**Hand-over after the visit to the harbour delivery start-up**

They fly small parcels from the quay to ships at anchor, which now wait hours for a launch. They need a delivery hexacopter drone. The first aircraft must work with paying ships this season, and details will change between lots. They expect 30 a year. It is a premium product: reliability comes before price.

What they need:

- Take-off mass at most 25 kg, the limit of their approval class. Empty with batteries, 18.5 kg.
- Parcels of 5 kg as a rule and 6 kg at most, in boxes up to 450 mm square and 180 mm high, in a sling.
- 32 minutes in the air at full weight.
- It hovers above the deck and sets the parcel down from up to 30 m in at most 2.5 minutes. The parcel lets go by itself, as the crew mustn't touch the aircraft. The lowering gear is rated for 8 kg.
- If the load snags on the ship, the aircraft must get away, even with the lowering gear dead.
- The pilot ashore sees ahead and straight down, by night too, and can stop all rotors from a distance.
- Span at most 2.6 m, for their take-off pads.
- For the van, the body goes into a rack bay 800 long, 750 wide and 700 mm high. Setting up and changing batteries need no tools.
- Level touchdown at 1 m/s at full weight without damage.
- Rain and salt spray, every working day.
- Their accessories bolt on underneath with four M5 on a 150 mm square.

The maker is a small unmanned-aircraft firm with printing, welding, machining, sheet and tube work, plastics forming, and moulders, casters and board assemblers nearby. It does no composite lay-up.

---

**What the air asks for**

At 25 kg the six rotors carry 245 N, 41 N each. Flight time depends on disc area, so I start there. With 29-inch propellers (736 mm) a disc has 0.425 m², and the ideal hover power is 41 × √(41 / (2 × 1.225 × 0.425)) = 257 W a rotor. With real propellers, motors and controllers I budget 2,500 W in all. Two 12-cell packs of 16 Ah in parallel hold 2 × 16 × 44.4 = 1,421 Wh. 32 minutes take 1,333 Wh, or 94 % of that.

22-inch propellers would make a handier aircraft, but power rises with the inverse of diameter: 2,500 × 736 / 559 = 3,290 W, or 24 minutes from the same 1,333 Wh. So the large ones stay. On a motor circle of 1,600 mm the neighbours stand 800 apart, which leaves 64 mm between tips and gives a span of 2,336 mm.

Each propeller sits directly on a flat outrunner of 100 rpm/V, rated 2.1 N m. Even if all of its 417 W reached the shaft at an estimated 2,400 rpm, that would be 1.7 N m. I size the structure for 100 N a rotor. The motor's peak of 3 N m, scaled from an estimated 1.5 N m in hover, promises nearer 82 N.

**Arms that come off**

Pod included, an arm reaches 853 mm from the centre, so the arms must fold or unplug. Folded back along the hull, an arm of some 530 mm would lie across the next root, only 324 mm away, and six hinges would bring play and flexing power leads. I choose plug-in arms. A 32 mm spigot, 36 long, enters a socket whose face is 324 mm from the centre. A pin clocks it, a blind-mate connector joins the wires, and an M44 × 1.5 collar draws the faces together by hand.

The joint sees 100 N × 476 mm = 48 N m. The arm tube, 38 × 1 mm in 6061-T6, has a section modulus of 1,048 mm³, so about 45 MPa at its root. Inside the hull a 32 × 1.5 stub tube carries on to a milled root block. At the block's outer face it sees 62 N m and 59 MPa.

**A frame inside a skin**

A carbon monocoque would be the lightest body, but the maker lays up no composites. I separate the jobs. Two formed ASA shells of 2 mm keep out the weather, and an aluminium frame carries the loads. The frame is two laser-cut 2 mm plates, 38 mm apart, with six root blocks between them. One arm's 63 N m becomes 63 / 0.040 = 1.6 kN in each plate. The battery bay cuts a hole of 158 × 198 through both, so four tabbed, bonded webs round it close the box. I estimate about 150 MPa with two neighbouring rotors at 100 N; that has to be measured.

At 30 a year I want no hard tooling that a change would scrap. The shells need simple forming moulds. Pods, masts, hatch, reel housing and seam strips are sintered nylon, which takes their curved shapes without moulds. Couplings are turned, plates lasered, tubes bent or sawn.

The packs stand in a folded tray under the hatch. Four thumb screws, two straps and two anti-spark plugs give access by hand.

**Setting down a parcel from 30 m**

A reel slung under the belly would be easy to reach but would take the parcel's room, so it goes inside the bowl under a closed hood that drains outside. The spool has a 30 mm core and a full winding of 60. On the full spool 8 kg ask for 78.5 N × 30.5 mm = 2.4 N m; the worm gearmotor is rated 2.8. At 100 rpm, some 210 turns pay out 30 m in 2.1 minutes. The worm holds the load without power.

That same worm would tie the aircraft to a snagged ship. A friction coupling therefore slips at 3.3 N m, which is 108 N on the full spool and 213 N near the core. Six rotors at 100 N have 355 N to spare; at 82 N they still have 247. The line runs off, and a leader that parts at 150 N lets it go. None of this needs power.

For release, an electric gripper would need a battery or wires at the end of the line. I use a sprung jaw: the parcel's weight holds it shut, and once the line is slack the spring tips it until the sling slides off. A rotary damper bridges a bounce. In flight the hook sits in a dock with a solenoid bolt in its groove.

**Legs that spring**

Touchdown at 1 m/s brings 12.5 J, about 3.1 J a leg. A 14 × 2 tube bent to an arch, with 234 mm of lever, gives roughly 21 N/mm. With the weight on top, the force peaks near 430 N and the moment near 100 N m. With a modulus of 199 mm³ that is 500 MPa. 6061-T6 would stay bent at about half of it; 7075-T6 of typical strength just springs back. It is bent cold at a radius of 112, eight diameters. Sponge sleeves on the skids touch first. Stays would stiffen the rear legs, which would then take more than their quarter, and this sum leaves nothing for that. So all four legs are alike and unstayed.

Beams, floor plate and pillars join the gear to the frame. The front pillars end under the battery tray, 15 mm inside its walls, and push with up to 430 N each. On a 30 mm width of the 1.5 mm floor that would be some 690 MPa and a dent. A 3 mm strip of 6061, bonded across under the floor, sees about 170 and carries the push to the walls. The 6061 payload plate under the beams has the M5 square and carries the camera.

**Eyes, wires and the stop**

Camera and two lamps share one aluminium bar, which also cools them. A servo tilts it from 15° up to straight down. A full-size box in the dock reaches 225 mm ahead of the line. Under the hull's floor, at 172, the lens would see mostly box, so it sits at 260. There the tilting case clears the payload plate by 4 mm and the hull by more than 30. On the 2 mm plate alone the camera would nod at an estimated 14 Hz, which the rotors run through at every start. Two rails of 20 × 15 × 2 angle under the plate lift that to about 110, above the 80 blades a second that pass in hover. But at 82 N a rotor 80 × √2 = 113 pass, so the rails must be made deeper still. A rangefinder in the tail, 281 mm behind the line, looks past a parcel that hangs square to the nose.

Packs feed a distribution board under the tray. From there two power wires and a signal lead run inside each arm, and in the pod they end in loops so the floor can be let down. The radio's stop output blocks all six controllers and the reel past any software.

**Building and mending**

The reel is built up on the floor plate and lowered into the bowl; the gear is screwed on through the bowl's floor. The centre frame follows, then the top shell, arms, packs and propellers. A damaged arm is swapped at its collar. A cover underneath, on two screws, opens the way to the line.

**Check against the brief**

- Empty mass 18.5 kg: missed. I estimate 19.2 kg, the price of aluminium and nylon. Thinner nylon and ASA walls, larger cut-outs in the plates and slimmer couplings and root blocks must together save 0.7 kg and what the changes below add; the stresses must then be measured.
- Take-off 25 kg: met on paper with 5 kg (24.2 kg, before guides, deeper rails and thicker sleeves), to be weighed. With 6 kg it is missed by 0.2 kg; 5.8 kg, sling included, is the limit until weight comes out.
- Box size: missed if the box turns. Square to the nose it fits: with its top 250 mm above the ground, the legs leave 230 mm each side of the centre for a half-width of 225, and the sling needs about 75 mm of height. Turned by 45°, its corners are 318 mm out and the box touches the legs, and a sling on one hook can't steady it. Padded guides on the legs must, tested for free lowering.
- 32 minutes: missed with a safe reserve, and to be tested; the sum leaves only 6 % of the charge. The flight controller must be set to turn home in time to land with the usual fifth left, after 0.8 × 1,421 / 2,500 h = 27 minutes; does the buyer accept that, or about 1 kg less parcel for larger packs? The model that follows has none of the changes that this list still asks for and can't be released without them.
- 30 m in 2.5 minutes: met on paper, 2.1.
- 8 kg rating: the drive meets it, 2.4 against 2.8 N m; housing and hook to be proof-loaded.
- Self-release and escape from a snag: to be tested.
- View: ahead met, with nothing of the aircraft within 25° of the level lens's axis; night to be tested. Straight down is met on paper with a full-size box square to the nose: its lower edge is 35 mm behind the lens and 244 below it, so it hides only what lies more than 8° behind the vertical. From 30 m the spot under the hook is 0.5° behind. Turned by more than 30° the box covers the vertical again, which the guides must prevent. Whether the rotors still shake the picture with deeper rails is to be tested, as is the LTE link that brings it ashore.
- Remote stop: provided, to be tested.
- Span: met, 2,336 of 2,600 mm.
- Rack bay: met, 721 × 662 × 632 mm with the arms off, in 800 × 750 × 700.
- No tools for set-up and batteries: met, by six hand-turned collars and the hatch's thumb screws, straps and plugs, as long as the propellers stay on their arms.
- Touchdown at 1 m/s: missed on paper, as the legs have no margin and a tube below the typical strength stays bent. Thicker sleeves must soften the blow. They also lift the tees further off the deck, so that the skids bend more; drop tests set the sizes of both.
- Rain and salt: to be tested. Most outside parts are coated, stainless, plastic or rubber. The tees, the arms' spigots, and the spool and pedestals in the wet hood are bare aluminium and must be anodised; the arming button's zinc-plated nut must become stainless.
- M5 square: met, four 5.5 mm holes on 150 × 150 mm in the payload plate.
- Cost and delivery this season: not costed or scheduled; both must be before release.

design.py (build123d, millimetres) builds the pieces and their assembly, and ends with product, the parts list, where each made piece names the folder of its shop programs. Its other words: bodies: what moves as one, the first standing still; joins: how the copies of a body hold; joints: a tree, each at 0 in the pose drawn; after: joints that move first; holds_by: the pair that keeps a setting, or hand, or load; stops: copies that meet at the end of a range; couples: gears, screws, belts and cables; springs: their two ends; cables: drawn only; order: each copy with the way it comes from, and how far; show: about six seconds of the product at work; yearly: how many are made in a year; spec: the ratings, loads, sizes and flows of such a product; drives: what moves each axis; tools: tool points with their payload; balances: it walks, flies, swims or balances. Part 1 of 4:

FILE: design.py
"""Delivery hexacopter. Nose toward -y, side arms on the x axis."""
import functools
import math

from build123d import *


def polar(r, angle):
    return r * math.cos(math.radians(angle)), r * math.sin(math.radians(angle))


# ---------------------------------------------------------------- layout
MOTOR_R = 800
ARM_ANGLES = (0, 60, 120, 180, 240, 300)
SEAM = 510  # height of the arm axes and of the hull's seam
HULL_DEPTH = 152  # seam to the underside of the floor
M3_HOLE, M4_HOLE, M3_CLOSE, M4_CLOSE, PILOT_HOLE = 3.4, 4.5, 3.2, 4.2, 2.3  # clearance, close clearance, pilot for a 2.9 tapping screw

# ---------------------------------------------------------------- hull, heights from the seam
WALL = 2
EGG = 0.04  # the plan is a little wider ahead than astern
# height, nose, tail, half width, fullness of the plan
BOWL_ROWS = [(-HULL_DEPTH, -190, 212, 97, 2.5), (-151, -197, 219, 103, 2.5), (-147, -204, 226, 109, 2.5), (-138, -213, 235, 114, 2.5), (-110, -239, 258, 125, 2.4),
             (-70, -275, 288, 140, 2.3), (-30, -309, 313, 152, 2.2), (-12, -321, 322, 156, 2.1), (0, -325, 325, 157, 2.1), (6, -326, 326, 158, 2.1)]
TOP_ROWS = [(-6, -326, 326, 158, 2.1), (0, -325, 325, 157, 2.1), (15, -319, 321, 155, 2.1), (30, -306, 312, 150, 2.2), (45, -284, 296, 139, 2.3), (58, -255, 268, 119, 2.4),
            (69, -222, 222, 87, 2.4), (78, -186, 150, 52, 2.3), (83, -130, 60, 21, 2.2), (84, -80, 10, 7, 2)]
# distance from the centre, front edge, rear edge, half height, fullness of the section
STUB_END, STUB_R, STUB_BLEND = 304, 23, 12
STUB_ROWS = [(170, -48, 48, 36, 2.3), (205, -40, 40, 32, 2.2), (235, -29, 29, 27, 2.1), (260, -24, 24, 24, 2), (275, -STUB_R, STUB_R, STUB_R, 2), (STUB_END + 9, -STUB_R, STUB_R, STUB_R, 2)]
STRAKE_ROWS = [(90, -245, 95, 32, 2.8), (130, -214, 82, 32, 2.8), (170, -154, 66, 31, 2.8), (210, -90, 48, 29, 2.7), (245, -42, 30, 26, 2.2), (270, -24, 24, 24, 2),
               (280, -STUB_R, STUB_R, STUB_R, 2), (STUB_END + 9, -STUB_R, STUB_R, STUB_R, 2)]
STUB_SCREW_R, STUB_HOLE = 293, 4.5  # four flanged M3 hold the shells on each socket; the holes let them grow and shrink with the weather
HATCH_W, HATCH_L, HATCH_Y, HATCH_CORNER, HATCH_GAP = 196, 344, -18, 45, 0.8
HATCH_SCREWS = [(x, HATCH_Y + y) for x in (-76, 76) for y in (-144, 144)]
MAST_X, TAIL_MAST_Y, MAST_HOLE = 246, 262, 12
GEAR_X, GEAR_Y = 62, (-65, 135)
GEAR_POINTS = [(x, y) for y in GEAR_Y for x in (-GEAR_X, GEAR_X)]
WELL_W, WELL_L, WELL_Y, WELL_CORNER, WELL_SEAL_W, WELL_SEAL_T = 62, 142, 47, 8, 10, 4.5  # opening under the reel and the foam round it
GROMMET_AT, GROMMET_HOLE = (-25, -128), 12
DRAIN_AT, DRAIN_HOLE = (0, 178), 12.5
BUTTON_AT, BUTTON_HOLE = (-32, 178), 7.2
HARD_POINT_HOLE = 10.5
RANGER_Y, RANGER_Z, RANGER_TILT, TAIL_SLOPE, RANGER_HOLE = 281, -80, 8, 35, 25  # the lidar looks down through the tail, clear of a parcel 500 across
RANGER_BODY, RANGER_FLANGE, RANGER_SEAT, RANGER_SCREW_X = (30, 16, 15), 2.5, 22, 19
NOSE_AERIAL, TAIL_AERIAL, AERIAL_W, AERIAL_H = (0, -258, -80), (50, 260, -80), 20, 70  # feed points and size of the modem's antennas
GLUE, PRESS = 0.15, 0.02  # bond line; how much smaller a hole is reamed for a pressed pin
SEAM_GAP = 0.2
STRIP_LOW, STRIP_HIGH, STRIP_GLUE, STRIP_PLAY, STRIP_BACK, STRIP_END = 7, 5, 0.05, 0.7, 3.8, 281  # lap strips behind the seam
RIB_X, RIB_T, RIB_L, RIB_H = 85, 2, 252, 22  # ribs under the hatch
HATCH_SEAT, GASKET_T = 10, 2
HATCH_BOSS, HATCH_HOLE = 10, 5  # the holes take up 1 between the printed hatch and its printed frame
MAST_TOP, HEAD_R, HEAD_H = 96, 42, 20
TAIL_MAST_RAKE, TAIL_MAST_LIFT = 28, 6
ANTENNA_D, ANTENNA_H = 68, 9
FLOOR = SEAM - HULL_DEPTH

# ---------------------------------------------------------------- centre frame
PLATE_T = 2
BLOCK_R, BLOCK_L, BLOCK_W, BLOCK_H = 152, 32, 52, 38  # BLOCK_R: its inner face from the centre
BLOCK_FLANGE, BLOCK_WAIST = 9, 37
BLOCK_SCREWS = [(x, y) for x in (5, BLOCK_L - 5) for y in (-21.5, 21.5)]
LOWER_PLATE, UPPER_PLATE = SEAM - BLOCK_H / 2 - PLATE_T, SEAM + BLOCK_H / 2  # their undersides
BAY_W, BAY_L, DECK_END = 158, 198, 212
DROP_R, DROP_W = 136, 22  # where the arms' wires go down through the lower plate
RISER_Y, FEED_Y, FEED_X = -119, 124, 22  # where the avionics' and the packs' leads pass the plates
WEB_X, WEB_Y, WEB_END, WEB_HOLE, TAB_L, TAB_PLAY = 83, 103, 6, 22, 16, 0.2  # four shear webs round the bay
SIDE_TABS, END_TABS, SIDE_HOLES, END_HOLES = (-88, -35, 35, 88), (-36, 0, 36), (-72, -36, 0, 36, 72), (-54, -18, 18, 54)
STUB_TUBE_D, STUB_TUBE_WALL, TUBE_PIN_HOLE = 32, 1.5, 3.1
TUBE_BORE = STUB_TUBE_D + 2 * GLUE  # takes drawn tube of +-0.15
TRAY_T, TRAY_FLOOR, TRAY_W, TRAY_L, TRAY_FLANGE = 1.5, 466, 156, 216, 20
TRAY_SCREWS = [(x, y) for x in (-89, 89) for y in (-70, 0, 70)]
PAD_T, PACK_W, PACK_L, PACK_H = 6, 74, 186, 94
PACK_X, PACK_Z = PACK_W / 2 + 0.5, TRAY_FLOOR + TRAY_T + PAD_T
STRAP_X, STRAP_W, STRAP_T, STRAP_SLOTS, STRAP_SLOT_W = 58, 20, 1.5, (110, 117), 3
HANDLE_W, HANDLE_L, HANDLE_H = 18, 90, 9
PILLAR_D, PILLAR_THREAD, PILLAR_HOLE, FLOOR_PLATE = 10, 11, 15, FLOOR + 5
DECK = FLOOR_PLATE + PLATE_T  # what the reel stands on
SPREADER_L, SPREADER_W, SPREADER_T = 148, 30, 3  # strip between the front pillars and the tray
FRONT_PILLAR, REAR_PILLAR = TRAY_FLOOR - SPREADER_T - DECK, LOWER_PLATE - DECK

# ---------------------------------------------------------------- arm coupling, z outward from the socket's face
COUPLING_R = 324
THREAD_D, THREAD_PITCH, THREAD_L = 44, 1.5, 10  # M44 x 1.5, six turns
SPIGOT_D, SPIGOT_L, WIRE_BORE = 32, 36, 26  # H7/f7
SOCKET_L, SOCKET_D, SOCKET_TAIL_D, SOCKET_TUBE = 70, 41.8, 36.5, 24
SOCKET_NOSE, SOCKET_PIN_Z = 18, -58
KEY_Z, KEY_SLOT, KEY_L = -30, 4.1, 7  # the key enters its slot before the contacts meet
BAND_Z, BAND_W, BAND_D, BAND_T = -26, 7, 38, 3  # foam band between socket and hull
CORD, GROOVE_W = 1.5, 2  # O-rings
SOCKET_GROOVE_Z, SOCKET_GROOVE_D, SPIGOT_GROOVE_Z, SPIGOT_GROOVE_D = -15.5, 41.8, -12, 29.6
FLANGE_D, FLANGE_T, TAIL_D, TAIL_L, TAIL_BORE = 41.5, 3, 35.6, 38, 29.5  # the tail is bonded in a tube bore of 36 +-0.2
COLLAR_D, COLLAR_LIP = 49, 5
ARM_D, ARM_WALL = 38, 1
ARM_ROOT = FLANGE_T + COLLAR_LIP + 0.5
ARM_SCREW_Z = 26
ARM_STRAIGHT, ARM_BEND_R, ARM_BEND, ARM_TIP = 67.5, 660, 23, 58
ARM_RISE = (math.cos(math.radians(ARM_BEND)), 0, math.sin(math.radians(ARM_BEND)))
ARM_END = (COUPLING_R + ARM_ROOT + ARM_STRAIGHT + ARM_BEND_R * ARM_RISE[2] + ARM_TIP * ARM_RISE[0], 0, ARM_BEND_R * (1 - ARM_RISE[0]) + ARM_TIP * ARM_RISE[2])
TIP_SCREW, TIP_BOSS_R = 16, 11  # from the tube's end; the boss's face from its axis

# ---------------------------------------------------------------- pod, z from its underside
POD_Z, POD_R, POD_H, POD_WALL = 47, 53, 65, 2  # POD_Z: above the seam
POD_MOUTH_R, POD_FLOOR_R = 47.5, 41
WINDOW_W, WINDOW_LOW, WINDOW_HIGH = 16, 5, 38
FILTER_R, FILTER_W, FILTER_T = 45.5, 22, 3  # spray filters behind the windows
NECK_Z, NECK_BORE, NECK_SPIGOT, NECK_SPIGOT_D, BUNG_L = 34, 28, 32, 35.5, 8
POWER_LEAD, SIGNAL_LEAD = 3.6, 8  # an arm's leads from its axis
SHELF_Z, MOTOR_PLATE_T, PLATE_SCREW_R = 45, 3, 40
FLOOR_SCREW_R, ESC_SCREW_X = 35, 8
ESC_L, ESC_W, ESC_H = 52, 34, 16
ESC_PLUG_Z, FEED_PLUG_X, PHASE_PLUG_X, PHASE_PITCH = 11, -10.5, 4, 4  # the controller's plugs
MOTOR_D, MOTOR_H, MOTOR_SCREW_R = 92, 31, 20  # four M4 on a 40 circle
MOTOR_Z = SHELF_Z + MOTOR_PLATE_T
MOTOR_BEARINGS = (1, 19)
PROP_R, HUB_D, HUB_T, PROP_SCREW_R, CAP_T = 368, 34, 8, 11.5, 3  # 29 inch; four M3 on a 23 circle
# radius, chord, pitch angle, thickness, lead and height of the leading edge
BLADE_ROWS = [(12, 22, 0, 6.5, 11, 4), (28, 28, 5, 6, 14, 5.5), (48, 37, 11, 5.5, 17, 8), (80, 58, 20, 5.5, 22, 10), (120, 70, 20, 5, 25, 11), (180, 63, 14, 4.2, 23, 11),
              (250, 49, 10, 3.2, 18, 11), (320, 34, 8, 2.3, 11, 11), (352, 24, 7, 1.7, 5, 11), (PROP_R, 9, 6, 1, -5, 10)]
PROP_ANGLES = (135, 150, 30, 177, 152, 25)

# ---------------------------------------------------------------- landing gear
SPACER_D, SPACER_H = 20, 8
BEAM_L, BEAM_S, BEAM_RELIEF_L, BEAM_RELIEF = 170, 20, 76, 5
BEAM_Z = FLOOR - SPACER_H - BEAM_S
PAYLOAD_Z, PAYLOAD_SQUARE, PAYLOAD_NOSE = BEAM_Z - PLATE_T, 150, -231  # four M5 on a 150 square
EDGE_BREAK = 0.3  # round the payload plate and its windows, on both faces
LEG_D, LEG_WALL, LEG_BORE, LEG_ROOT, LEG_Z = 14, 2, 14.1, 45, BEAM_Z + BEAM_S / 2
LEG_TOP, LEG_KNEE, LEG_THIGH, LEG_ARC_R, LEG_ARC = 41, 29, 21, 305, 57
LEG_KNEE_R = 8 * LEG_D  # as tight as the hard tube bends cold
SKID_D, SKID_WALL, SKID_L, SKID_Y, SLEEVE_D, SLEEVE_BORE, SLEEVE_L = 16, 1, 704, 40, 24, 15.5, 212
TEE_D, TEE_L, TEE_POST_D, TEE_SEAT, TEE_H, TEE_BOLT = 19, 24, 18, 12, 36, 25  # the tees stand 2.5 off the deck
TEE_BORE = SKID_D + 2 * GLUE
KNEE_END = Vector(LEG_ROOT + LEG_TOP, LEG_Z - LEG_KNEE_R) + Vector(polar(LEG_KNEE_R, 90 - LEG_KNEE))
ARC_START = KNEE_END + Vector(polar(LEG_THIGH, -LEG_KNEE))
ARC_CENTRE = ARC_START - Vector(polar(LEG_ARC_R, 90 - LEG_KNEE))
LEG_LEAN = 90 - LEG_KNEE - LEG_ARC
ARC_END = ARC_CENTRE + Vector(polar(LEG_ARC_R, LEG_LEAN))
LEG_FOOT = (ARC_END.Y - SLEEVE_D / 2) / math.cos(math.radians(LEG_LEAN)) - TEE_SEAT
SKID_X = ARC_END.X + (LEG_FOOT + TEE_SEAT) * math.sin(math.radians(LEG_LEAN))
BEAM_SCREWS = [(20, -3), (34, -3)]  # from the beam's middle
RAIL_X, RAIL_W, RAIL_H, RAIL_T = 31, 20, 15, 2  # angles that stiffen the payload plate's nose; RAIL_X: their inner edge
RAIL_FRONT, RAIL_REAR = PAYLOAD_NOSE + 1, GEAR_Y[0] + BEAM_S / 2

# ---------------------------------------------------------------- camera, from its tilt axis
CAMERA_Y, CAMERA_Z = -260, 331  # the lens looks down past a box 450 across in the dock
CAMERA_W, CAMERA_H, CAMERA_D, CAMERA_WALL, CAMERA_CORNER = 96, 38, 32, 2, 7
CAMERA_EDGE, POCKET_CORNER, LID_GAP, LID_GASKET_T = 2, 4, 1, 1.5
LAMP_X, LAMP_D, LAMP_L, LAMP_RIM_D, LENS_D, LENS_RIM_D, RIM_H = 35, 18, 8, 21.5, 12, 17, 1
LID_SCREWS, LID_BOSS, LID_THREAD, LID_HOLE = [(-32, 14), (32, 14), (-9.5, -14), (9.5, -14)], 6.5, 6.5, 8.5
YOKE_X, YOKE_T, YOKE_TOP = CAMERA_W / 2 + 1, 6, 16
TRUNNION_D, TRUNNION_L, TRUNNION_BORE, TRUNNION_FLANGE, TRUNNION_FLANGE_T = 8, CAMERA_WALL + YOKE_T + 1, 2.7, 11, 1.5
CAMERA_EYES = ((-1, TRUNNION_D + 0.1), (1, 6))  # side and bore, for the trunnion and for the servo's shaft
YOKE_SCREWS = [(YOKE_X - 4, y) for y in (-225, -211)]

# ---------------------------------------------------------------- reel and hook
REEL_Y, REEL_Z = 72, 401
SPOOL_D, CORE_D, SPOOL_W, SPOOL_CHEEK, WINDING_D, LINE_D = 70, 30, 16, 2.5, 60, 1
JOURNAL_D, BEARING_D, BEARING_W, BEARING_X = 12, 21, 5, 12  # 6801
BEARING_SEAT = BEARING_D - 0.01  # M7
DRIVE_D, DRIVE_FLAT, DRIVE_SEAT, SENSOR_END = 8, 3.5, 0.5, 22  # DRIVE_SEAT: where the drive shaft ends in the spool
CORE_SCREW_X, ANCHOR_X, ANCHOR_HOLE = -4, 5.5, 2.5
SEAL_D, SEAL_W, SEAL_FACE = 14, 4, -27  # lip seal 8 x 14 x 4
PEDESTAL_T, PEDESTAL_W, PEDESTAL_R, PEDESTAL_BORE, PEDESTAL_SCREW = 7, 40, 14, 18.5, 14
PEDESTAL_THREAD, PEDESTAL_HOLE = 8, 11
COUPLER_D, COUPLER_L, COUPLER_HUB_D, COUPLER_GRIP, COUPLER_SCREW, MAGNET_D, MAGNET_H = 36, 36, 22, 12, 14, 6, 3
SLIP_TORQUE = 3.3
GEARBOX_X, GEARBOX_T = -68, 32
GEARBOX_SCREWS = [(y, z) for y in (-28, 12) for z in (-14, 14)]
BRACKET_T, BRACKET_FOOT, BRACKET_SCREWS = 2, 28, [(GEARBOX_X + 17, REEL_Y + y) for y in (-28, 12)]
COUPLER_X = GEARBOX_X + BRACKET_T + 1 + COUPLER_L / 2
DRIVE_END = COUPLER_X + COUPLER_L / 2 - COUPLER_GRIP
SHEAVE_D, SHEAVE_ROOT, SHEAVE_W, SHEAVE_PIN = 24, 20, 10, 6
SHEAVE_Y, SHEAVE_Z, SHEAVE_BORE, KEEPER_GAP = (SHEAVE_ROOT + LINE_D) / 2, 422, 6.2, 0.5
CLIP_GROOVE_D, CLIP_T = 5, 0.7  # DIN 6799
HOOD_W, HOOD_FRONT, HOOD_REAR, HOOD_TOP, HOOD_WALL = 44, -19, 112, 440, 2
HOOD_SCREW_X, HOOD_FOOT = 26, 8
HOOD_SCREWS, COVER_SCREWS = ([(x, y) for x in (-HOOD_SCREW_X, HOOD_SCREW_X) for y in ys] for ys in ((-10, 104), (REEL_Y,)))
COVER_W, COVER_L, COVER_Y = 42, 84, 70
LOAD_PIN_HEAD, LOAD_PIN_FLAT, SWITCH_D, SWITCH_L, EYELET_D, EYELET_BORE, DOCK_ROOF = 12, 5, 6.5, 30, 7, 2.5, 3.5
MOUTH_D, MOUTH_R, MOUTH_SLEEVE_D, MOUTH_RIM, MOUTH_L = 42, 6, 35, 4, 12
DOCK_D, DOCK_BORE, DOCK_MOUTH, HOOK_TOP = 32, 27.2, PAYLOAD_Z, 405
HOOK_D, HOOK_L, HOOK_SLOT, HOOK_HEAD, HOOK_PIVOT, HOOK_NOSE = 26, 62, 6, 17, 55, 8
LINE_BORE, LINE_MOUTH, LINE_PIN = 3, 5, (0, 33)  # LINE_PIN: from the jaw's pivot
DAMPER_D, DAMPER_L, DAMPER_PEG, DAMPER_PEG_D = 10, 8, polar(3.9, 225), 1.5
LOCK_DEPTH, LOCK_GROOVE_D, LOCK_GROOVE_W, LOCK_STROKE, LOCK_FACE, LOCK_SCREW_X = 13.5, 19, 7, 5, -28, 13
BOLT_D, BOLT_L, BOLT_THREAD, BOLT_HOLE, BOLT_TIP = 5, 13, 6, 8, LOCK_GROOVE_D / 2 + 0.3
JAW_T, JAW_HUB, JAW_BORE, JAW_EYE_D, JAW_EYE_R, JAW_DROP, JAW_SEAT = 4, 5.5, 4.2, 2.5, 2.6, 20, 6.5
JAW_LIP, JAW_SWING = 45, 80  # shut, the lip rises 45 degrees; open, it falls 35 and the sling slides off
JAW_STOP, JAW_EYE, SPRING_ANCHOR = 9.5, (-9, -5.5), (-9, 34.5)  # from the jaw's pivot
JAW_CAM, JAW_CAM_R, JAW_HEEL, JAW_THROAT = (-25, -11), 15, 55, (-4.5, -11)  # the hollow back that rides on the dock's bell; the heel's slope from the upright
SPRING_D, SPRING_WIRE, SPRING_COILS, SPRING_FREE = 5.5, 0.6, 20, 17  # 80 N mm on the shut jaw, 27 at 70 degrees, 17 on the open one
SPRING_FOOT = JAW_EYE[1] + JAW_EYE_R + 0.1  # drawn from the jaw's edge to the anchor pin, without its two hooks
SPRING_L = SPRING_ANCHOR[1] - 1.3 - SPRING_FOOT

# ---------------------------------------------------------------- boards and avionics
POWER_R, POWER_T, STANDOFF_D, STANDOFF_L = 78, 2, 4.2, 20
POWER_TOP = TRAY_FLOOR + TRAY_T - STANDOFF_L
POWER_SCREWS = [(x, y) for x in (-59, 59) for y in (-34, 34)] + [(0, 45), (0, -45)]
XT60 = (15.6, 17.5, 8.2, 15)  # socket's width, length and height; the plug's length
AS150 = (26, 17, 13, 15)
XT60_SIGNAL, MR60 = (20, 17.5, 8, 9), (16, 17.5, 8, 9)
XT30 = (10, 16, 5.2, 9)
PACK_POLE, PACK_SCREW_X = 6.5, 17.5
TERMINAL_S, TERMINAL_H, TERMINAL_PITCH, TERMINAL_HOLE, LUG_TONGUE, LUG_BARREL, LUG_REACH = 10, 6.3, 4.43, 1.85, 1.5, 8, 19
XT60_PINS, XT30_PINS = (15.3, 7.2, 2.7), (14, 5, 1.9)  # behind the mouth, pitch, hole
PLUS_TERMINAL, MINUS_TERMINAL, AUX_X, AUX_END = (18, 47), (6.8, 66), 14.5, 77
TERMINALS = [(side * x, y) for x, y in (PLUS_TERMINAL, MINUS_TERMINAL) for side in (-1, 1)]
SIGNAL_R, SIGNAL_OFF = 72, 15
SIGNAL_SIDE = [side * SIGNAL_OFF for side in (1, -1, 1, -1, -1, 1)]
REEL_BOARD_X, REEL_BOARD_L, REEL_BOARD_H, REEL_BOARD_T = 26, 88, 52, 1.6
REEL_BOARD_SCREWS = [(u, v) for u in (-32, 32) for v in (-22, 22)]
REEL_PLUGS = {"supply": (-20, -20), "motor": (14, 7.5), "lock": (3, 20.5), "link": (17, 20.5), "load": (-21, 20.5), "dock": (-9, 20.5), "stop": (38, 8)}
VH_PITCH, VH_HOLE, VH_WAYS = 3.96, 1.7, {"supply": 2, "motor": 3}  # JST VH; the motor's middle way is empty, so neither lead closes a circuit on the other's header
BIG_CONVERTER, SMALL_CONVERTER = (28, -115), (52, -15)
COMPUTER_Y, MODEM_Y, PILOT_Y, RADIO_Y = -168, -172, -165, 186
PILOT_PAD = 6


# ================================================================ helpers
BASE = (Align.CENTER, Align.CENTER, Align.MIN)


def even(rows, count, columns=4):
    """Rows at even steps, on curves that pass through the given ones and never overshoot them."""
    steps = [math.dist(a[:columns], b[:columns]) for a, b in zip(rows, rows[1:])]
    rates = [[(v - u) / h for u, v in zip(a, b)] for a, b, h in zip(rows, rows[1:], steps)]
    slopes = [rates[0], *([2 * p * q / (p + q) if p * q > 0 else 0 for p, q in zip(a, b)] for a, b in zip(rates, rates[1:])), rates[-1]]
    out = []
    for i in range(count):
        s, k = i * sum(steps) / (count - 1), 0
        while k < len(steps) - 1 and s > steps[k]:
            s, k = s - steps[k], k + 1
        t, h = s / steps[k], steps[k]
        out.append([(1 + 2 * t) * (1 - t) ** 2 * a + t * (1 - t) ** 2 * h * p + t * t * (3 - 2 * t) * b + t * t * (t - 1) * h * q
                    for a, b, p, q in zip(rows[k], rows[k + 1], slopes[k], slopes[k + 1])])
    return out


def oval(fullness, count):
    """Points round a unit oval: fullness 2 is a circle, 3 a full one."""
    turns = [(math.sin(2 * math.pi * k / count), math.cos(2 * math.pi * k / count)) for k in range(count)]
    return [(u / (r := (abs(u) ** fullness + abs(v) ** fullness) ** (1 / fullness)), v / r) for u, v in turns]


def lofted(rings, wall, axis):
    """A smooth solid through rings of points, or the room one wall inside it. Its ends are square to the axis."""
    wires = []
    for i, ring in enumerate(rings):
        before, after = rings[max(i - 1, 0)], rings[min(i + 1, len(rings) - 1)]
        points = [p + (ring[(k + 1) % len(ring)] - ring[k - 1]).cross(after[k] - before[k]).normalized() * wall for k, p in enumerate(ring)]
        if i in (0, len(rings) - 1):
            level = round(sum(p.dot(axis) for p in points) / len(points))
            points = [p + axis * (level - p.dot(axis)) for p in points]
        wires.append(Wire([Edge.make_spline(points, periodic=True, parameters=list(range(len(points) + 1)))]))
    return Solid.make_loft(wires)


def half_section(points):
    """The face (radius, z) that a turned piece is revolved from."""
    return Face(Wire.make_polygon([(r, 0, z) for r, z in points]))


def at(x, y, z, way=(0, 0, 1)):
    """A place whose z points that way."""
    return Location(Plane((x, y, z), z_dir=way))


UP, DOWN, RIGHT, LEFT, AFT, AHEAD = (0, 0, 1), (0, 0, -1), (1, 0, 0), (-1, 0, 0), (0, 1, 0), (0, -1, 0)
RANGER = Pos(0, RANGER_Y, RANGER_Z) * Rot(RANGER_TILT, 0, 0)  # from the seam; the beam runs along -z
RANGER_PORT = at(0, RANGER_Y, RANGER_Z, (0, *polar(1, -TAIL_SLOPE)))
SWITCH_GAP = 0.6  # between the dock switch and the docked hook's nose
DOCK_SWITCH = at(0, (HOOK_NOSE - HOOK_D) / 2, -HOOK_NOSE / 2, (0, -1, 1)) * Pos(0, 0, SWITCH_GAP)  # from the docked hook's top


# ================================================================ hull
@functools.cache
def hull_body(side, wall=0):
    """The dome (side 1) or the bowl (side -1), without stubs."""
    rings = [[Vector(half * u * (1 - EGG * v), (nose + tail) / 2 + (tail - nose) / 2 * v, z) for u, v in oval(n, 32)]
             for z, nose, tail, half, n in even(TOP_ROWS if side > 0 else BOWL_ROWS, 24)]
    return lofted(rings, wall, Vector(0, 0, 1))


@functools.cache
def stub_body(strake, wall=0):
    """An arm stub along x; the side ones flare forward into a strake."""
    rows = even(STRAKE_ROWS, 22, 1) if strake else even(STUB_ROWS, 14, 1)
    rings = [[Vector(x, (front + rear) / 2 + (rear - front) / 2 * u, half * v) for u, v in oval(n, 24)] for x, front, rear, half, n in rows]
    return lofted(rings, wall, Vector(1, 0, 0))


def creases(solid):
    """The edges where two lofted faces meet at an angle."""
    skins = solid.faces().filter_by(GeomType.BSPLINE)
    normals = [(edge, [face.normal_at(edge @ 0.5) for face in skins if edge in face.edges()]) for edge in solid.edges()]
    return [edge for edge, pair in normals if len(pair) == 2 and pair[0].get_angle(pair[1]) > 2]


@functools.cache
def hull_form(side, wall=0):
    """One half of the hull with its six half stubs, solid. With wall: the room inside it."""
    with BuildPart() as form:
        add(hull_body(side, wall))
        add([stub_body(True, wall), stub_body(True, wall).mirror(Plane.YZ)])
        add([stub_body(False, wall).rotate(Axis.Z, angle) for angle in ARM_ANGLES if angle % 180])
        split(bisect_by=Plane.XY, keep=Keep.TOP if side > 0 else Keep.BOTTOM)
        fillet(creases(form.part), STUB_BLEND + wall)
    return form.part


def stub_screw_planes(side):
    """Where the screws sit on the stubs of one shell; z points out."""
    return [Plane(Rot(0, 0, angle) * Pos(STUB_SCREW_R, 0, 0) * Rot(90 - side * 90 + lean, 0, 0) * Pos(0, 0, STUB_R + 0.1)) for angle in ARM_ANGLES for lean in (-45, 45)]


def hatch_prism(grow):
    """The hatch's outline, grown all round, as an upright prism."""
    with BuildPart(mode=Mode.PRIVATE) as prism:
        with BuildSketch(Plane.XY.offset(30)):
            with Locations((0, HATCH_Y)):
                RectangleRounded(HATCH_W + 2 * grow, HATCH_L + 2 * grow, HATCH_CORNER + grow)
        extrude(amount=70)
    return prism.part


def hull_shell(side):
    """The hollow half, with its stubs cut open."""
    with BuildPart() as shell:
        add(hull_form(side))
        add(hull_form(side, WALL), mode=Mode.SUBTRACT)
        with PolarLocations(STUB_END + 10, len(ARM_ANGLES)):
            Box(20, 3 * STUB_R, 3 * STUB_R, mode=Mode.SUBTRACT)
        split(bisect_by=Plane.XY.offset(side * SEAM_GAP / 2), keep=Keep.TOP if side > 0 else Keep.BOTTOM)
    return shell.part


def well_outline(grow=0):
    with BuildSketch(mode=Mode.PRIVATE) as outline:
        with Locations((0, WELL_Y)):
            RectangleRounded(WELL_W + 2 * grow, WELL_L + 2 * grow, WELL_CORNER + grow)
    return outline.sketch


def make_hull_bowl():
    with BuildPart() as bowl:
        add(hull_shell(-1))
        with BuildSketch(Plane.XY.offset(-HULL_DEPTH - 1)):
            add(well_outline())
            with Locations(GEAR_POINTS):
                Circle(HARD_POINT_HOLE / 2)
            with Locations(GROMMET_AT):
                Circle(GROMMET_HOLE / 2)
            with Locations(DRAIN_AT):
                Circle(DRAIN_HOLE / 2)
            with Locations(BUTTON_AT):
                Circle(BUTTON_HOLE / 2)
        extrude(amount=WALL + 2, mode=Mode.SUBTRACT)
        with Locations(RANGER_PORT):
            Cylinder(RANGER_HOLE / 2, 5 * WALL, mode=Mode.SUBTRACT)
        with Locations(stub_screw_planes(-1)):
            Cylinder(STUB_HOLE / 2, 4 * WALL, mode=Mode.SUBTRACT)
    return bowl.part


def make_hull_top():
    with BuildPart() as top:
        add(hull_shell(1))
        add(hatch_prism(HATCH_GAP), mode=Mode.SUBTRACT)
        with Locations((-MAST_X, 0, 10), (MAST_X, 0, 10), (0, TAIL_MAST_Y, 10)):
            Cylinder(MAST_HOLE / 2, 70, align=BASE, mode=Mode.SUBTRACT)  # antenna leads
        with Locations(stub_screw_planes(1)):
            Cylinder(STUB_HOLE / 2, 4 * WALL, mode=Mode.SUBTRACT)
    return top.part


def make_dock_seal():
    with BuildPart() as seal:  # squeezed by a third between bowl and floor plate
        with BuildSketch():
            add(well_outline(0.5 + WELL_SEAL_W))
            add(well_outline(0.5), mode=Mode.SUBTRACT)
        extrude(amount=WELL_SEAL_T)
    return seal.part


def bowl_room(shift=0):
    """The room inside the bowl, less a bond line, moved along y."""
    return hull_body(-1, WALL + STRIP_GLUE).translate((0, shift, 0))


def make_rangefinder_well():
    """Bonded over the hole in the tail; the lidar's face is bedded on its top."""
    wide, deep, top = RANGER_HOLE + 6, RANGER_HOLE, Plane(RANGER).offset(RANGER_SEAT)
    with BuildPart() as flange:
        with Locations(RANGER_PORT):
            Box(wide + 10, wide + 14, 20)
        add(bowl_room(-WALL), mode=Mode.SUBTRACT)
    with BuildPart() as well:
        with BuildSketch(top):
            RectangleRounded(wide, deep, 4)
        extrude(amount=-2 * RANGER_SEAT)
        with BuildSketch(top):
            SlotCenterToCenter(2 * RANGER_SCREW_X, 8)
        extrude(amount=-9.5)
        add(flange.part)
        add(bowl_room(), mode=Mode.INTERSECT)
        with BuildSketch(top.offset(-WALL)):
            RectangleRounded(wide - 2 * WALL, deep - 2 * WALL, 2)
        extrude(amount=-2 * RANGER_SEAT, mode=Mode.SUBTRACT)
        with BuildSketch(top):
            SlotOverall(23, 11)
            with GridLocations(2 * RANGER_SCREW_X, 0, 2, 1):
                Circle(PILOT_HOLE / 2)
        extrude(amount=-8.5, mode=Mode.SUBTRACT)
    return well.part


def make_aerial(feed):
    """A flexible antenna as it sticks to the inside of the bowl, with the block where its lead leaves."""
    x, y, z = feed
    with BuildPart() as aerial:
        with Locations(feed):
            Box(AERIAL_W, 2 * AERIAL_H, AERIAL_H)
        add(bowl_room(-math.copysign(1.5, y)), mode=Mode.SUBTRACT)
        with Locations(at(x, y, z, AFT if y > 0 else AHEAD)):
            Cylinder(3, 12, align=BASE)
        add(bowl_room(), mode=Mode.INTERSECT)
    return aerial.part


def hull_slice(side, wall, height):
    """The room inside one half, from the seam to that height."""
    return hull_form(side, wall).split(Plane.XY.offset(side * height), Keep.BOTTOM if side > 0 else Keep.TOP)


@functools.cache
def seam_strips():
    """Six laps, bonded inside the bowl's rim from stub to stub. The top goes over them, so either shell comes off."""
    with BuildPart() as strips:
        for side, play, height in ((-1, STRIP_GLUE, STRIP_LOW), (1, STRIP_PLAY, STRIP_HIGH)):
            add(hull_slice(side, WALL + play, height) - hull_slice(side, STRIP_BACK, height + 1))
        with PolarLocations(STRIP_END + 25, len(ARM_ANGLES)):
            Box(50, 2 * STUB_R, 2 * STUB_R, mode=Mode.SUBTRACT)
    return strips.solids()


def seam_strip(angle, left=False):
    with BuildPart() as strip:
        add(min(seam_strips(), key=lambda solid: (solid.center() - Vector(polar(MAST_X, angle))).length))
        if left:
            mirror(about=Plane.YZ, mode=Mode.REPLACE)
    return strip.part


def make_nose_strip():
    return seam_strip(270)


def make_tail_strip():
    return seam_strip(90)


def make_right_front_strip():
    return seam_strip(330)


def make_left_front_strip():
    return seam_strip(330, left=True)


def make_right_rear_strip():
    return seam_strip(30)


def make_left_rear_strip():
    return seam_strip(30, left=True)


@functools.cache
def crown(x, y):
    """Height of the dome's outside over a point."""
    return max(point.Z for point, _ in hull_body(1).find_intersection_points(Axis((x, y, 0), UP)))


def hatch_pad(y):
    """Height of the face that a thumb screw bears on."""
    return round(crown(HATCH_SCREWS[0][0], y) + 3)


def lining(depth):
    """The room under the dome, lowered."""
    return hull_body(1, WALL).translate((0, 0, -depth))


def make_hatch():
    with BuildPart() as ribs:  # they keep the long edges down on the gasket
        with Locations([(x, HATCH_Y, 0) for x in (-RIB_X, RIB_X)]):
            Box(RIB_T, RIB_L, MAST_TOP, align=BASE)
        add(lining(-1), mode=Mode.INTERSECT)
        add(lining(RIB_H), mode=Mode.SUBTRACT)
    with BuildPart() as hatch:
        add(hull_body(1))
        add(hatch_prism(0), mode=Mode.INTERSECT)
        add(lining(0), mode=Mode.SUBTRACT)
        add(ribs.part)
        with Locations([(x, y, hatch_pad(y) - HATCH_BOSS) for x, y in HATCH_SCREWS]):
            Cylinder(6, HATCH_BOSS, align=BASE)
            Cylinder(HATCH_HOLE / 2, HATCH_BOSS, align=BASE, mode=Mode.SUBTRACT)
    return hatch.part


def make_hatch_frame():
    seats = [(x, y, hatch_pad(y) - HATCH_BOSS) for x, y in HATCH_SCREWS]
    with BuildPart() as rim:
        add(hatch_prism(13))
        add(hatch_prism(HATCH_GAP), mode=Mode.SUBTRACT)
        add(lining(GLUE), mode=Mode.INTERSECT)
        add(lining(GASKET_T + 1), mode=Mode.SUBTRACT)
    with BuildPart() as frame:
        add(hatch_prism(5))
        add(hatch_prism(-HATCH_SEAT), mode=Mode.SUBTRACT)
        add(lining(GASKET_T + 2.5), mode=Mode.SUBTRACT)
        with Locations(seats):
            Cylinder(14, HATCH_BOSS, align=BASE)
            Cone(6, 14, 8, align=(Align.CENTER, Align.CENTER, Align.MAX))
        add(lining(GASKET_T), mode=Mode.INTERSECT)
        add(rim.part)
        with Locations(seats):
            Cylinder(6.6, HATCH_BOSS, align=BASE, mode=Mode.SUBTRACT)
            Cylinder(2.5, 20, mode=Mode.SUBTRACT)  # M4 inserts
    return frame.part


def make_hatch_gasket():
    with BuildPart() as gasket:
        add(hatch_prism(-1))
        add(hatch_prism(2 - HATCH_SEAT), mode=Mode.SUBTRACT)
        add(lining(-1), mode=Mode.INTERSECT)  # the foam is squeezed by a third
        add(lining(GASKET_T), mode=Mode.SUBTRACT)
    return gasket.part


def mast(stem, seat, rake=0, lift=0):
    """A stem through rows (y, z, half x, half y) on the body that it sits on, with the antenna's cup on top."""
    top = MAST_TOP + lift
    with BuildPart() as post:
        for y, z, a, b in stem:
            with BuildSketch(Plane.XY.offset(z)):
                with Locations((0, y)):
                    Ellipse(a, b)
        loft()
        with Locations((0, rake, top)):
            add(Solid.revolve(half_section([(0, -1), (16, -1), (34, 2.5), (40, 6), (HEAD_R, 10), (HEAD_R, 12), (HEAD_R - 2.3, 12), (HEAD_R - 2.3, 14), (HEAD_R - 4, 14),
                                            (HEAD_R - 4, 9), (ANTENNA_D / 2 + 0.5, 6), (0, 6)]), 360, Axis.Z))
        add(seat, mode=Mode.SUBTRACT)
        for y, z in ((0, stem[0][1]), (rake, top + 7)):
            with BuildSketch(Plane.XY.offset(z)):
                with Locations((0, y)):
                    Circle(7.5)  # way for the lead
        loft(mode=Mode.SUBTRACT)
    return post.part


@functools.cache
def make_right_mast():
    stem = [(0, 8, 30, 20), (0, 22, 22, 17), (0, 36, 16.5, 13.5), (0, 50, 15, 12.5), (0, 72, 15, 12.5), (0, MAST_TOP, 15, 12.5)]
    return mast(stem, stub_body(True).translate((-MAST_X, 0, GLUE)))


def make_left_mast():
    with BuildPart() as post:
        add(make_right_mast())
        mirror(about=Plane.YZ, mode=Mode.REPLACE)
    return post.part


def make_tail_mast():
    stem = [(-4, 42, 20, 27), (2, 58, 15, 20), (10, 74, 12.5, 16), (19, 88, 12, 15), (TAIL_MAST_RAKE, MAST_TOP + TAIL_MAST_LIFT, 12, 15)]
    return mast(stem, hull_body(1).translate((0, -TAIL_MAST_Y, GLUE)), TAIL_MAST_RAKE, TAIL_MAST_LIFT)


def make_radome():
    with BuildPart() as radome:
        with BuildSketch(Plane.XZ):
            with BuildLine():
                Polyline((0, 8), (0, 6.5), (30, 5.2), (HEAD_R - 4, 3.5), (HEAD_R - 2.1, 2.2), (HEAD_R - 2.1, 0), (HEAD_R, 0), (HEAD_R, 2))
                Spline((HEAD_R, 2), (HEAD_R - 5, 5.7), (25, 7.3), (0, 8), tangents=((0, 1), (-1, 0)))
            make_face()
        revolve(axis=Axis.Z)
    return radome.part


# ================================================================ centre frame
def on_arm(angle, x, y):
    """A point given along and across an arm."""
    return tuple(Vector(x, y).rotate(Axis.Z, angle))[:2]


def centre_plate():
    lobe, tip = BLOCK_W / 2 + 1, BLOCK_R + BLOCK_L
    quarter = [(tip, lobe), (BLOCK_R + 4, lobe + 4), (136, 64), on_arm(60, tip, -lobe), on_arm(60, tip, lobe), (48, DECK_END)]
    half = [(x, -y) for x, y in reversed(quarter)] + quarter
    with BuildSketch() as plate:
        Polygon(*half, *[(-x, -y) for x, y in half], align=None)
        fillet(plate.vertices(), 5)
        RectangleRounded(BAY_W, BAY_L, 8, mode=Mode.SUBTRACT)
        with Locations([on_arm(angle, BLOCK_R + x, y) for angle in ARM_ANGLES for x, y in BLOCK_SCREWS]):
            Circle(M4_HOLE / 2, mode=Mode.SUBTRACT)
        with GridLocations(220, 124, 2, 2):
            SlotOverall(54, 24, rotation=90, mode=Mode.SUBTRACT)
        with Locations((0, RISER_Y)):
            SlotOverall(44, 18, mode=Mode.SUBTRACT)
        with Locations([Pos(side * WEB_X, y) * Rot(0, 0, 90) for side in (-1, 1) for y in SIDE_TABS] + [Pos(x, side * WEB_Y) for side in (-1, 1) for x in END_TABS]):
            Rectangle(TAB_L + TAB_PLAY, PLATE_T + TAB_PLAY, mode=Mode.SUBTRACT)
    return plate.sketch


def shear_web(span, tabs, holes, lap):
    """Tabbed and bonded into both plates, it makes a box of them. The webs cross in half laps, from above (1) or below (-1)."""
    high = BLOCK_H - TAB_PLAY
    with BuildPart() as web:
        with BuildSketch():
            Rectangle(2 * (span + WEB_END), high)
            with Locations([(x, 0) for x in tabs]):
                Rectangle(TAB_L, high + 2 * PLATE_T)
            with Locations([(x, 0) for x in holes]):
                Circle(WEB_HOLE / 2, mode=Mode.SUBTRACT)
            with Locations([(x, lap * high / 2) for x in (-span, span)]):
                Rectangle(PLATE_T + TAB_PLAY, high + TAB_PLAY, mode=Mode.SUBTRACT)
        extrude(amount=PLATE_T)
    return web.part


def make_side_web():
    return shear_web(WEB_Y, SIDE_TABS, SIDE_HOLES, 1)


def make_end_web():
    return shear_web(WEB_X, END_TABS, END_HOLES, -1)


COMPUTER_SCREWS = [(x, COMPUTER_Y + y) for x in (-39, 39) for y in (-24, 24)]
MODEM_SCREWS = [(x, MODEM_Y) for x in (-22, 22)]
RADIO_SCREWS = [(x, RADIO_Y) for x in (-22, 22)]
INLET_SCREWS = [(side * FEED_X + x, FEED_Y) for side in (-1, 1) for x in (-PACK_SCREW_X, PACK_SCREW_X)]


def make_lower_plate():
    with BuildPart() as plate:
        with BuildSketch():
            add(centre_plate())
            for angle in ARM_ANGLES:
                with Locations(Rot(0, 0, angle) * Pos(DROP_R - 8, 0)):
                    SlotCenterToCenter(14, DROP_W, mode=Mode.SUBTRACT)
            with Locations((0, FEED_Y)):
                SlotOverall(72, 18, mode=Mode.SUBTRACT)
            with Locations((0, RADIO_Y - 12)):
                RectangleRounded(76, 50, 18, mode=Mode.SUBTRACT)
            with Locations(TRAY_SCREWS):
                Circle(5.4 / 2, mode=Mode.SUBTRACT)  # M4 clinch nuts
            with Locations(GEAR_POINTS[2:]):
                Circle(M4_HOLE / 2, mode=Mode.SUBTRACT)
            with Locations(COMPUTER_SCREWS + MODEM_SCREWS):
                Circle(M3_HOLE / 2, mode=Mode.SUBTRACT)
        extrude(amount=PLATE_T)
    return plate.part


def make_upper_plate():
    with BuildPart() as plate:
        with BuildSketch():
            add(centre_plate())
            with Locations((-FEED_X, FEED_Y), (FEED_X, FEED_Y)):
                RectangleRounded(AS150[0] + 1, AS150[2] + 1, 1, mode=Mode.SUBTRACT)  # AS150U sockets
            for y in STRAP_SLOTS:
                with GridLocations(2 * STRAP_X, 2 * y, 2, 2):
                    RectangleRounded(STRAP_W + 3, STRAP_SLOT_W, 0.8, mode=Mode.SUBTRACT)
            with GridLocations(236, 0, 2, 1):
                RectangleRounded(44, 40, 12, mode=Mode.SUBTRACT)
            with Locations((0, PILOT_Y - 3)):
                RectangleRounded(44, 56, 12, mode=Mode.SUBTRACT)
            with Locations((0, FEED_Y + 32)):
                SlotOverall(76, 24, mode=Mode.SUBTRACT)
            with Locations(GEAR_POINTS[2:]):
                Circle(9 / 2, mode=Mode.SUBTRACT)  # for the driver
            with Locations(INLET_SCREWS + RADIO_SCREWS):
                Circle(M3_HOLE / 2, mode=Mode.SUBTRACT)
        extrude(amount=PLATE_T)
    return plate.part


def block_outline():
    with BuildSketch() as outline:
        Rectangle(BLOCK_W, BLOCK_H)
        with GridLocations(BLOCK_WAIST + 20, 0, 2, 1):
            RectangleRounded(20, BLOCK_H - 2 * BLOCK_FLANGE, 6.5, mode=Mode.SUBTRACT)
    return outline.sketch


def make_root_block():
    """z runs out along the arm, y up."""
    with BuildPart() as block:
        extrude(block_outline(), BLOCK_L)
        Cylinder(TUBE_BORE / 2, BLOCK_L, align=BASE, mode=Mode.SUBTRACT)
        chamfer(block.edges().filter_by(GeomType.CIRCLE).sort_by(SortBy.RADIUS)[-2:].sort_by(Axis.Z)[-1], 0.5)
        with Locations([at(y, 0, x, AFT) for x, y in BLOCK_SCREWS]):
            Cylinder(2, BLOCK_H, mode=Mode.SUBTRACT)  # M4
        with Locations(at(0, 0, BLOCK_L / 2, AFT)):
            Cylinder(TUBE_PIN_HOLE / 2, BLOCK_H, align=BASE, mode=Mode.SUBTRACT)
    return block.part


STUB_TUBE_L = COUPLING_R - SOCKET_L + SOCKET_TUBE - BLOCK_R
STUB_TUBE_PINS = (BLOCK_L / 2, COUPLING_R + SOCKET_PIN_Z - BLOCK_R)


def make_stub_tube():
    with BuildPart() as tube:
        Cylinder(STUB_TUBE_D / 2, STUB_TUBE_L, align=BASE)
        Cylinder(STUB_TUBE_D / 2 - STUB_TUBE_WALL, STUB_TUBE_L, align=BASE, mode=Mode.SUBTRACT)
        with Locations([at(0, 0, z, AFT) for z in STUB_TUBE_PINS]):
            Cylinder(TUBE_PIN_HOLE / 2, STUB_TUBE_D, align=BASE, mode=Mode.SUBTRACT)
    return tube.part


def make_battery_tray():
    top, x = LOWER_PLATE - TRAY_FLOOR, TRAY_W / 2
    side = [(x + TRAY_FLANGE, top), (x - TRAY_T, top), (x - TRAY_T, TRAY_T)], [(x, 0), (x, top - TRAY_T), (x + TRAY_FLANGE, top - TRAY_T)]
    with BuildPart() as tray:
        with BuildSketch(Plane.XZ) as hat:
            Polygon(*side[1], *side[0], *[(-u, v) for u, v in reversed(side[1] + side[0])], align=None)
            for radius, corners in ((TRAY_T, (side[0][2], side[1][1])), (2 * TRAY_T, (side[0][1], side[1][0]))):
                fillet([v for v in hat.vertices() if any(math.dist((abs(v.X), v.Y), c) < 0.01 for c in corners)], radius)
        extrude(amount=TRAY_L / 2, both=True)
        extrude(tray_holes(), top, mode=Mode.SUBTRACT)
    return tray.part


def tray_holes(spread=0):
    """spread: how much further out the flanges' holes lie in the flat blank."""
    with BuildSketch() as holes:
        with Locations([(x + math.copysign(spread, x), y) for x, y in TRAY_SCREWS] + GEAR_POINTS[:2]):
            Circle(M4_HOLE / 2)
        with Locations(POWER_SCREWS):
            Circle(STANDOFF_D / 2)
        with Locations((0, 0), (0, -76), (0, 76)):
            RectangleRounded(50, 40, 10)
    return holes.sketch


def make_battery_pad():
    with BuildPart() as pad:
        with BuildSketch():
            RectangleRounded(2 * PACK_W, PACK_L - 4, 6)
            RectangleRounded(50, PACK_L - 50, 10, mode=Mode.SUBTRACT)
            with Locations(GEAR_POINTS[:2]):
                Circle(5, mode=Mode.SUBTRACT)
        extrude(amount=PAD_T)
    return pad.part


def make_spreader():
    """Bonded across under the tray, it carries the front pillars' push to the tray's side walls."""
    with BuildPart() as spreader:
        with BuildSketch():
            with Locations((0, GEAR_Y[0])):
                RectangleRounded(SPREADER_L, SPREADER_W, 2)
            with Locations(GEAR_POINTS[:2]):
                Circle(M4_HOLE / 2, mode=Mode.SUBTRACT)
        extrude(amount=SPREADER_T)
    return spreader.part


def pillar(length):
    with BuildPart() as post:
        Cylinder(PILLAR_D / 2, length, align=BASE)
        chamfer(post.edges().filter_by(GeomType.CIRCLE), 0.5)
        with Locations(at(0, 0, 0), at(0, 0, length, DOWN)):
            Cylinder(2, PILLAR_THREAD, align=BASE, mode=Mode.SUBTRACT)  # M4
            Cylinder(3.3 / 2, PILLAR_HOLE, align=BASE, mode=Mode.SUBTRACT)
    return post.part


def make_front_pillar():
    return pillar(FRONT_PILLAR)


def make_rear_pillar():
    return pillar(REAR_PILLAR)


PEDESTAL_SCREWS = [(side * (BEARING_X + PEDESTAL_T / 2), REEL_Y + y) for side in (-1, 1) for y in (-PEDESTAL_SCREW, PEDESTAL_SCREW)]
CONVERTER_SCREWS = [(x, y + v) for x, y in (BIG_CONVERTER, SMALL_CONVERTER) for v in (-22, 22)]


def make_floor_plate():
    with BuildPart() as plate:
        with BuildSketch():
            RectangleRounded(152, 298, 14)
            Circle(MOUTH_D / 2 + 1, mode=Mode.SUBTRACT)
            with Locations(GROMMET_AT):
                Circle(12, mode=Mode.SUBTRACT)
            for x, y, wide, long in ((-55, -110, 26, 58), (55, 70, 26, 96), (0, 136, 90, 14)):
                with Locations((x, y)):
                    RectangleRounded(wide, long, 6, mode=Mode.SUBTRACT)
            for y, wide, long in ((COVER_Y, 2 * BEARING_X - 2, COVER_L - 12), (41, COVER_W - 6, 17)):  # a finger's way to spool and sheave
                with Locations((0, y)):
                    RectangleRounded(wide, long, 4, mode=Mode.SUBTRACT)
            with Locations(GEAR_POINTS + BRACKET_SCREWS):
                Circle(M4_HOLE / 2, mode=Mode.SUBTRACT)
            with Locations(PEDESTAL_SCREWS + HOOD_SCREWS + COVER_SCREWS + CONVERTER_SCREWS):
                Circle(M3_HOLE / 2, mode=Mode.SUBTRACT)
        extrude(amount=PLATE_T)
    return plate.part

def make_spool_cover():
    """It drains the reel's housing, and comes off from below for a look at the line or for a new one."""
    with BuildPart() as cover:
        with BuildSketch():
            with Locations((0, COVER_Y)):
                RectangleRounded(COVER_W, COVER_L, 5)
                with GridLocations(10, 13, 2, 6):
                    Circle(3, mode=Mode.SUBTRACT)
            with Locations((0, REEL_Y)):
                SlotCenterToCenter(2 * HOOD_SCREW_X, 8.5)
            with Locations(PEDESTAL_SCREWS):
                Circle(3.25, mode=Mode.SUBTRACT)
            with Locations(COVER_SCREWS):
                Circle(M3_HOLE / 2, mode=Mode.SUBTRACT)
        extrude(amount=PLATE_T)
    return cover.part


def make_power_board():
    with BuildPart() as board:
        with BuildSketch():
            Circle(POWER_R)
            with Locations(POWER_SCREWS):
                Circle(M3_CLOSE / 2, mode=Mode.SUBTRACT)
            for mouths, (back, pitch, hole) in ((OUTLETS, XT60_PINS), (AUX, XT30_PINS)):
                with Locations([mouth * Pos(-back, y, -POWER_TOP) for mouth in mouths for y in (-pitch / 2, pitch / 2)]):
                    Circle(hole / 2, mode=Mode.SUBTRACT)
            with Locations(TERMINALS):
                with GridLocations(TERMINAL_PITCH, TERMINAL_PITCH, 3, 3):
                    Circle(TERMINAL_HOLE / 2, mode=Mode.SUBTRACT)
        extrude(amount=POWER_T)
    return board.part


# ================================================================ arms; couplings have z out along the arm and y up
def grooved(r, bottom_d, z):
    return [(r, z - GROOVE_W / 2), (bottom_d / 2, z - GROOVE_W / 2), (bottom_d / 2, z + GROOVE_W / 2), (r, z + GROOVE_W / 2)]


def slants(z, r):
    """Four places round a coupling, 45 degrees off the upright; z points out."""
    return [at(*polar(r, angle), z, (*polar(1, angle), 0)) for angle in (45, 135, 225, 315)]


SOCKET_STEP, SOCKET_FLOOR, THREAD_RELIEF = -37, -SPIGOT_L - 4, 3


def make_socket():
    with BuildPart() as socket:
        revolve(half_section([
            (TUBE_BORE / 2 + 0.5, -SOCKET_L), (SOCKET_TAIL_D / 2 - 0.5, -SOCKET_L), (SOCKET_TAIL_D / 2, 0.5 - SOCKET_L), (SOCKET_TAIL_D / 2, SOCKET_STEP - 4), (SOCKET_D / 2, SOCKET_STEP),
            (SOCKET_D / 2, BAND_Z), (BAND_D / 2, BAND_Z), (BAND_D / 2, -SOCKET_NOSE - 0.5), (THREAD_D / 2, -SOCKET_NOSE - 0.5), *grooved(THREAD_D / 2, SOCKET_GROOVE_D, SOCKET_GROOVE_Z),
            (THREAD_D / 2, -THREAD_L - THREAD_RELIEF), (SOCKET_D / 2, -THREAD_L - THREAD_RELIEF), (SOCKET_D / 2, -THREAD_L), (THREAD_D / 2, -THREAD_L), (THREAD_D / 2, -1), (THREAD_D / 2 - 1, 0),
            (SPIGOT_D / 2 + 0.7, 0), (SPIGOT_D / 2, -1.5), (SPIGOT_D / 2, SOCKET_FLOOR), (WIRE_BORE / 2, SOCKET_FLOOR), (WIRE_BORE / 2, SOCKET_TUBE - SOCKET_L),
            (TUBE_BORE / 2, SOCKET_TUBE - SOCKET_L), (TUBE_BORE / 2, 0.5 - SOCKET_L)]), Axis.Z)
        with Locations(at(0, 0, KEY_Z, AFT)):
            Cylinder((4 - PRESS) / 2, THREAD_D, align=BASE, mode=Mode.SUBTRACT)
        with Locations(slants(STUB_SCREW_R - COUPLING_R, 0)):
            Cylinder(1.5, THREAD_D, align=BASE, mode=Mode.SUBTRACT)  # M3
        with Locations(at(0, 0, SOCKET_PIN_Z, AFT)):
            Cylinder(TUBE_PIN_HOLE / 2, THREAD_D, align=BASE, mode=Mode.SUBTRACT)
    return socket.part


SPIGOT_FIT = SPIGOT_D - 0.05


def make_spigot():
    end = ARM_ROOT + TAIL_L
    with BuildPart() as spigot:
        revolve(half_section([
            (WIRE_BORE / 2, -SPIGOT_L), (SPIGOT_FIT / 2 - 0.7, -SPIGOT_L), (SPIGOT_FIT / 2, 1.5 - SPIGOT_L), *grooved(SPIGOT_FIT / 2, SPIGOT_GROOVE_D, SPIGOT_GROOVE_Z),
            (SPIGOT_FIT / 2, 0), (FLANGE_D / 2, 0), (FLANGE_D / 2, FLANGE_T), (ARM_D / 2, FLANGE_T), (ARM_D / 2, ARM_ROOT), (TAIL_D / 2, ARM_ROOT),
            (TAIL_D / 2, end - 1), (TAIL_D / 2 - 1, end), (TAIL_BORE / 2, end), (TAIL_BORE / 2, FLANGE_T), (WIRE_BORE / 2, 0)]), Axis.Z)
        with Locations(slants(ARM_SCREW_Z, 0)):
            Cylinder(1.5, ARM_D, align=BASE, mode=Mode.SUBTRACT)  # M3
        with BuildSketch(Plane.XZ):
            with Locations((0, -SPIGOT_L)):
                SlotCenterToCenter(2 * (SPIGOT_L + KEY_Z) + 1, KEY_SLOT, rotation=90)
        extrude(amount=-SPIGOT_D, mode=Mode.SUBTRACT)
    return spigot.part


COLLAR_MOUTH, COLLAR_END = 6, FLANGE_T + COLLAR_LIP


def make_collar():
    with BuildPart() as collar:  # knurled; an O-ring under its mouth keeps it from shaking loose
        revolve(half_section([
            (THREAD_D / 2 + 0.6, -SOCKET_NOSE), (COLLAR_D / 2 - 0.5, -SOCKET_NOSE), (COLLAR_D / 2, 0.5 - SOCKET_NOSE), (COLLAR_D / 2, COLLAR_END - 2), (COLLAR_D / 2 - 2, COLLAR_END),
            (ARM_D / 2 + 0.2, COLLAR_END), (ARM_D / 2 + 0.2, FLANGE_T), (THREAD_D / 2 + 0.2, FLANGE_T), (THREAD_D / 2 + 0.2, 0), (THREAD_D / 2, 0),
            (THREAD_D / 2, COLLAR_MOUTH - SOCKET_NOSE), (THREAD_D / 2 + 0.1, COLLAR_MOUTH - SOCKET_NOSE), (THREAD_D / 2 + 0.1, 1 - SOCKET_NOSE)]), Axis.Z)
    return collar.part


def make_arm_tube():
    """From its root along x, rising in z."""
    with BuildLine() as path:
        root = Line((0, 0), (ARM_STRAIGHT, 0))
        bend = JernArc(root @ 1, root % 1, ARM_BEND_R, ARM_BEND)
        PolarLine(bend @ 1, ARM_TIP, ARM_BEND)
    with BuildPart() as tube:
        with BuildSketch(Plane.YZ):
            Circle(ARM_D / 2)
            Circle(ARM_D / 2 - ARM_WALL, mode=Mode.SUBTRACT)
        sweep(path=path.wire().rotate(Axis.X, 90))
        with Locations([at(ARM_SCREW_Z - ARM_ROOT, 0, 0, (0, side, 1)) for side in (-1, 1)]):
            Cylinder(M3_CLOSE / 2, ARM_D + 2, mode=Mode.SUBTRACT)
        with Locations(Pos(-COUPLING_R - ARM_ROOT, 0, 0) * tip_screw(0)):
            Cylinder(M3_CLOSE / 2, ARM_D, align=BASE, mode=Mode.SUBTRACT)
    return tube.part


def tip_screw(r):
    """Under the arm tube's end, r from its axis; z points out."""
    under = Vector(ARM_RISE[2], 0, -ARM_RISE[0])
    return at(*(Vector(ARM_END) - Vector(ARM_RISE) * TIP_SCREW + under * r), under)
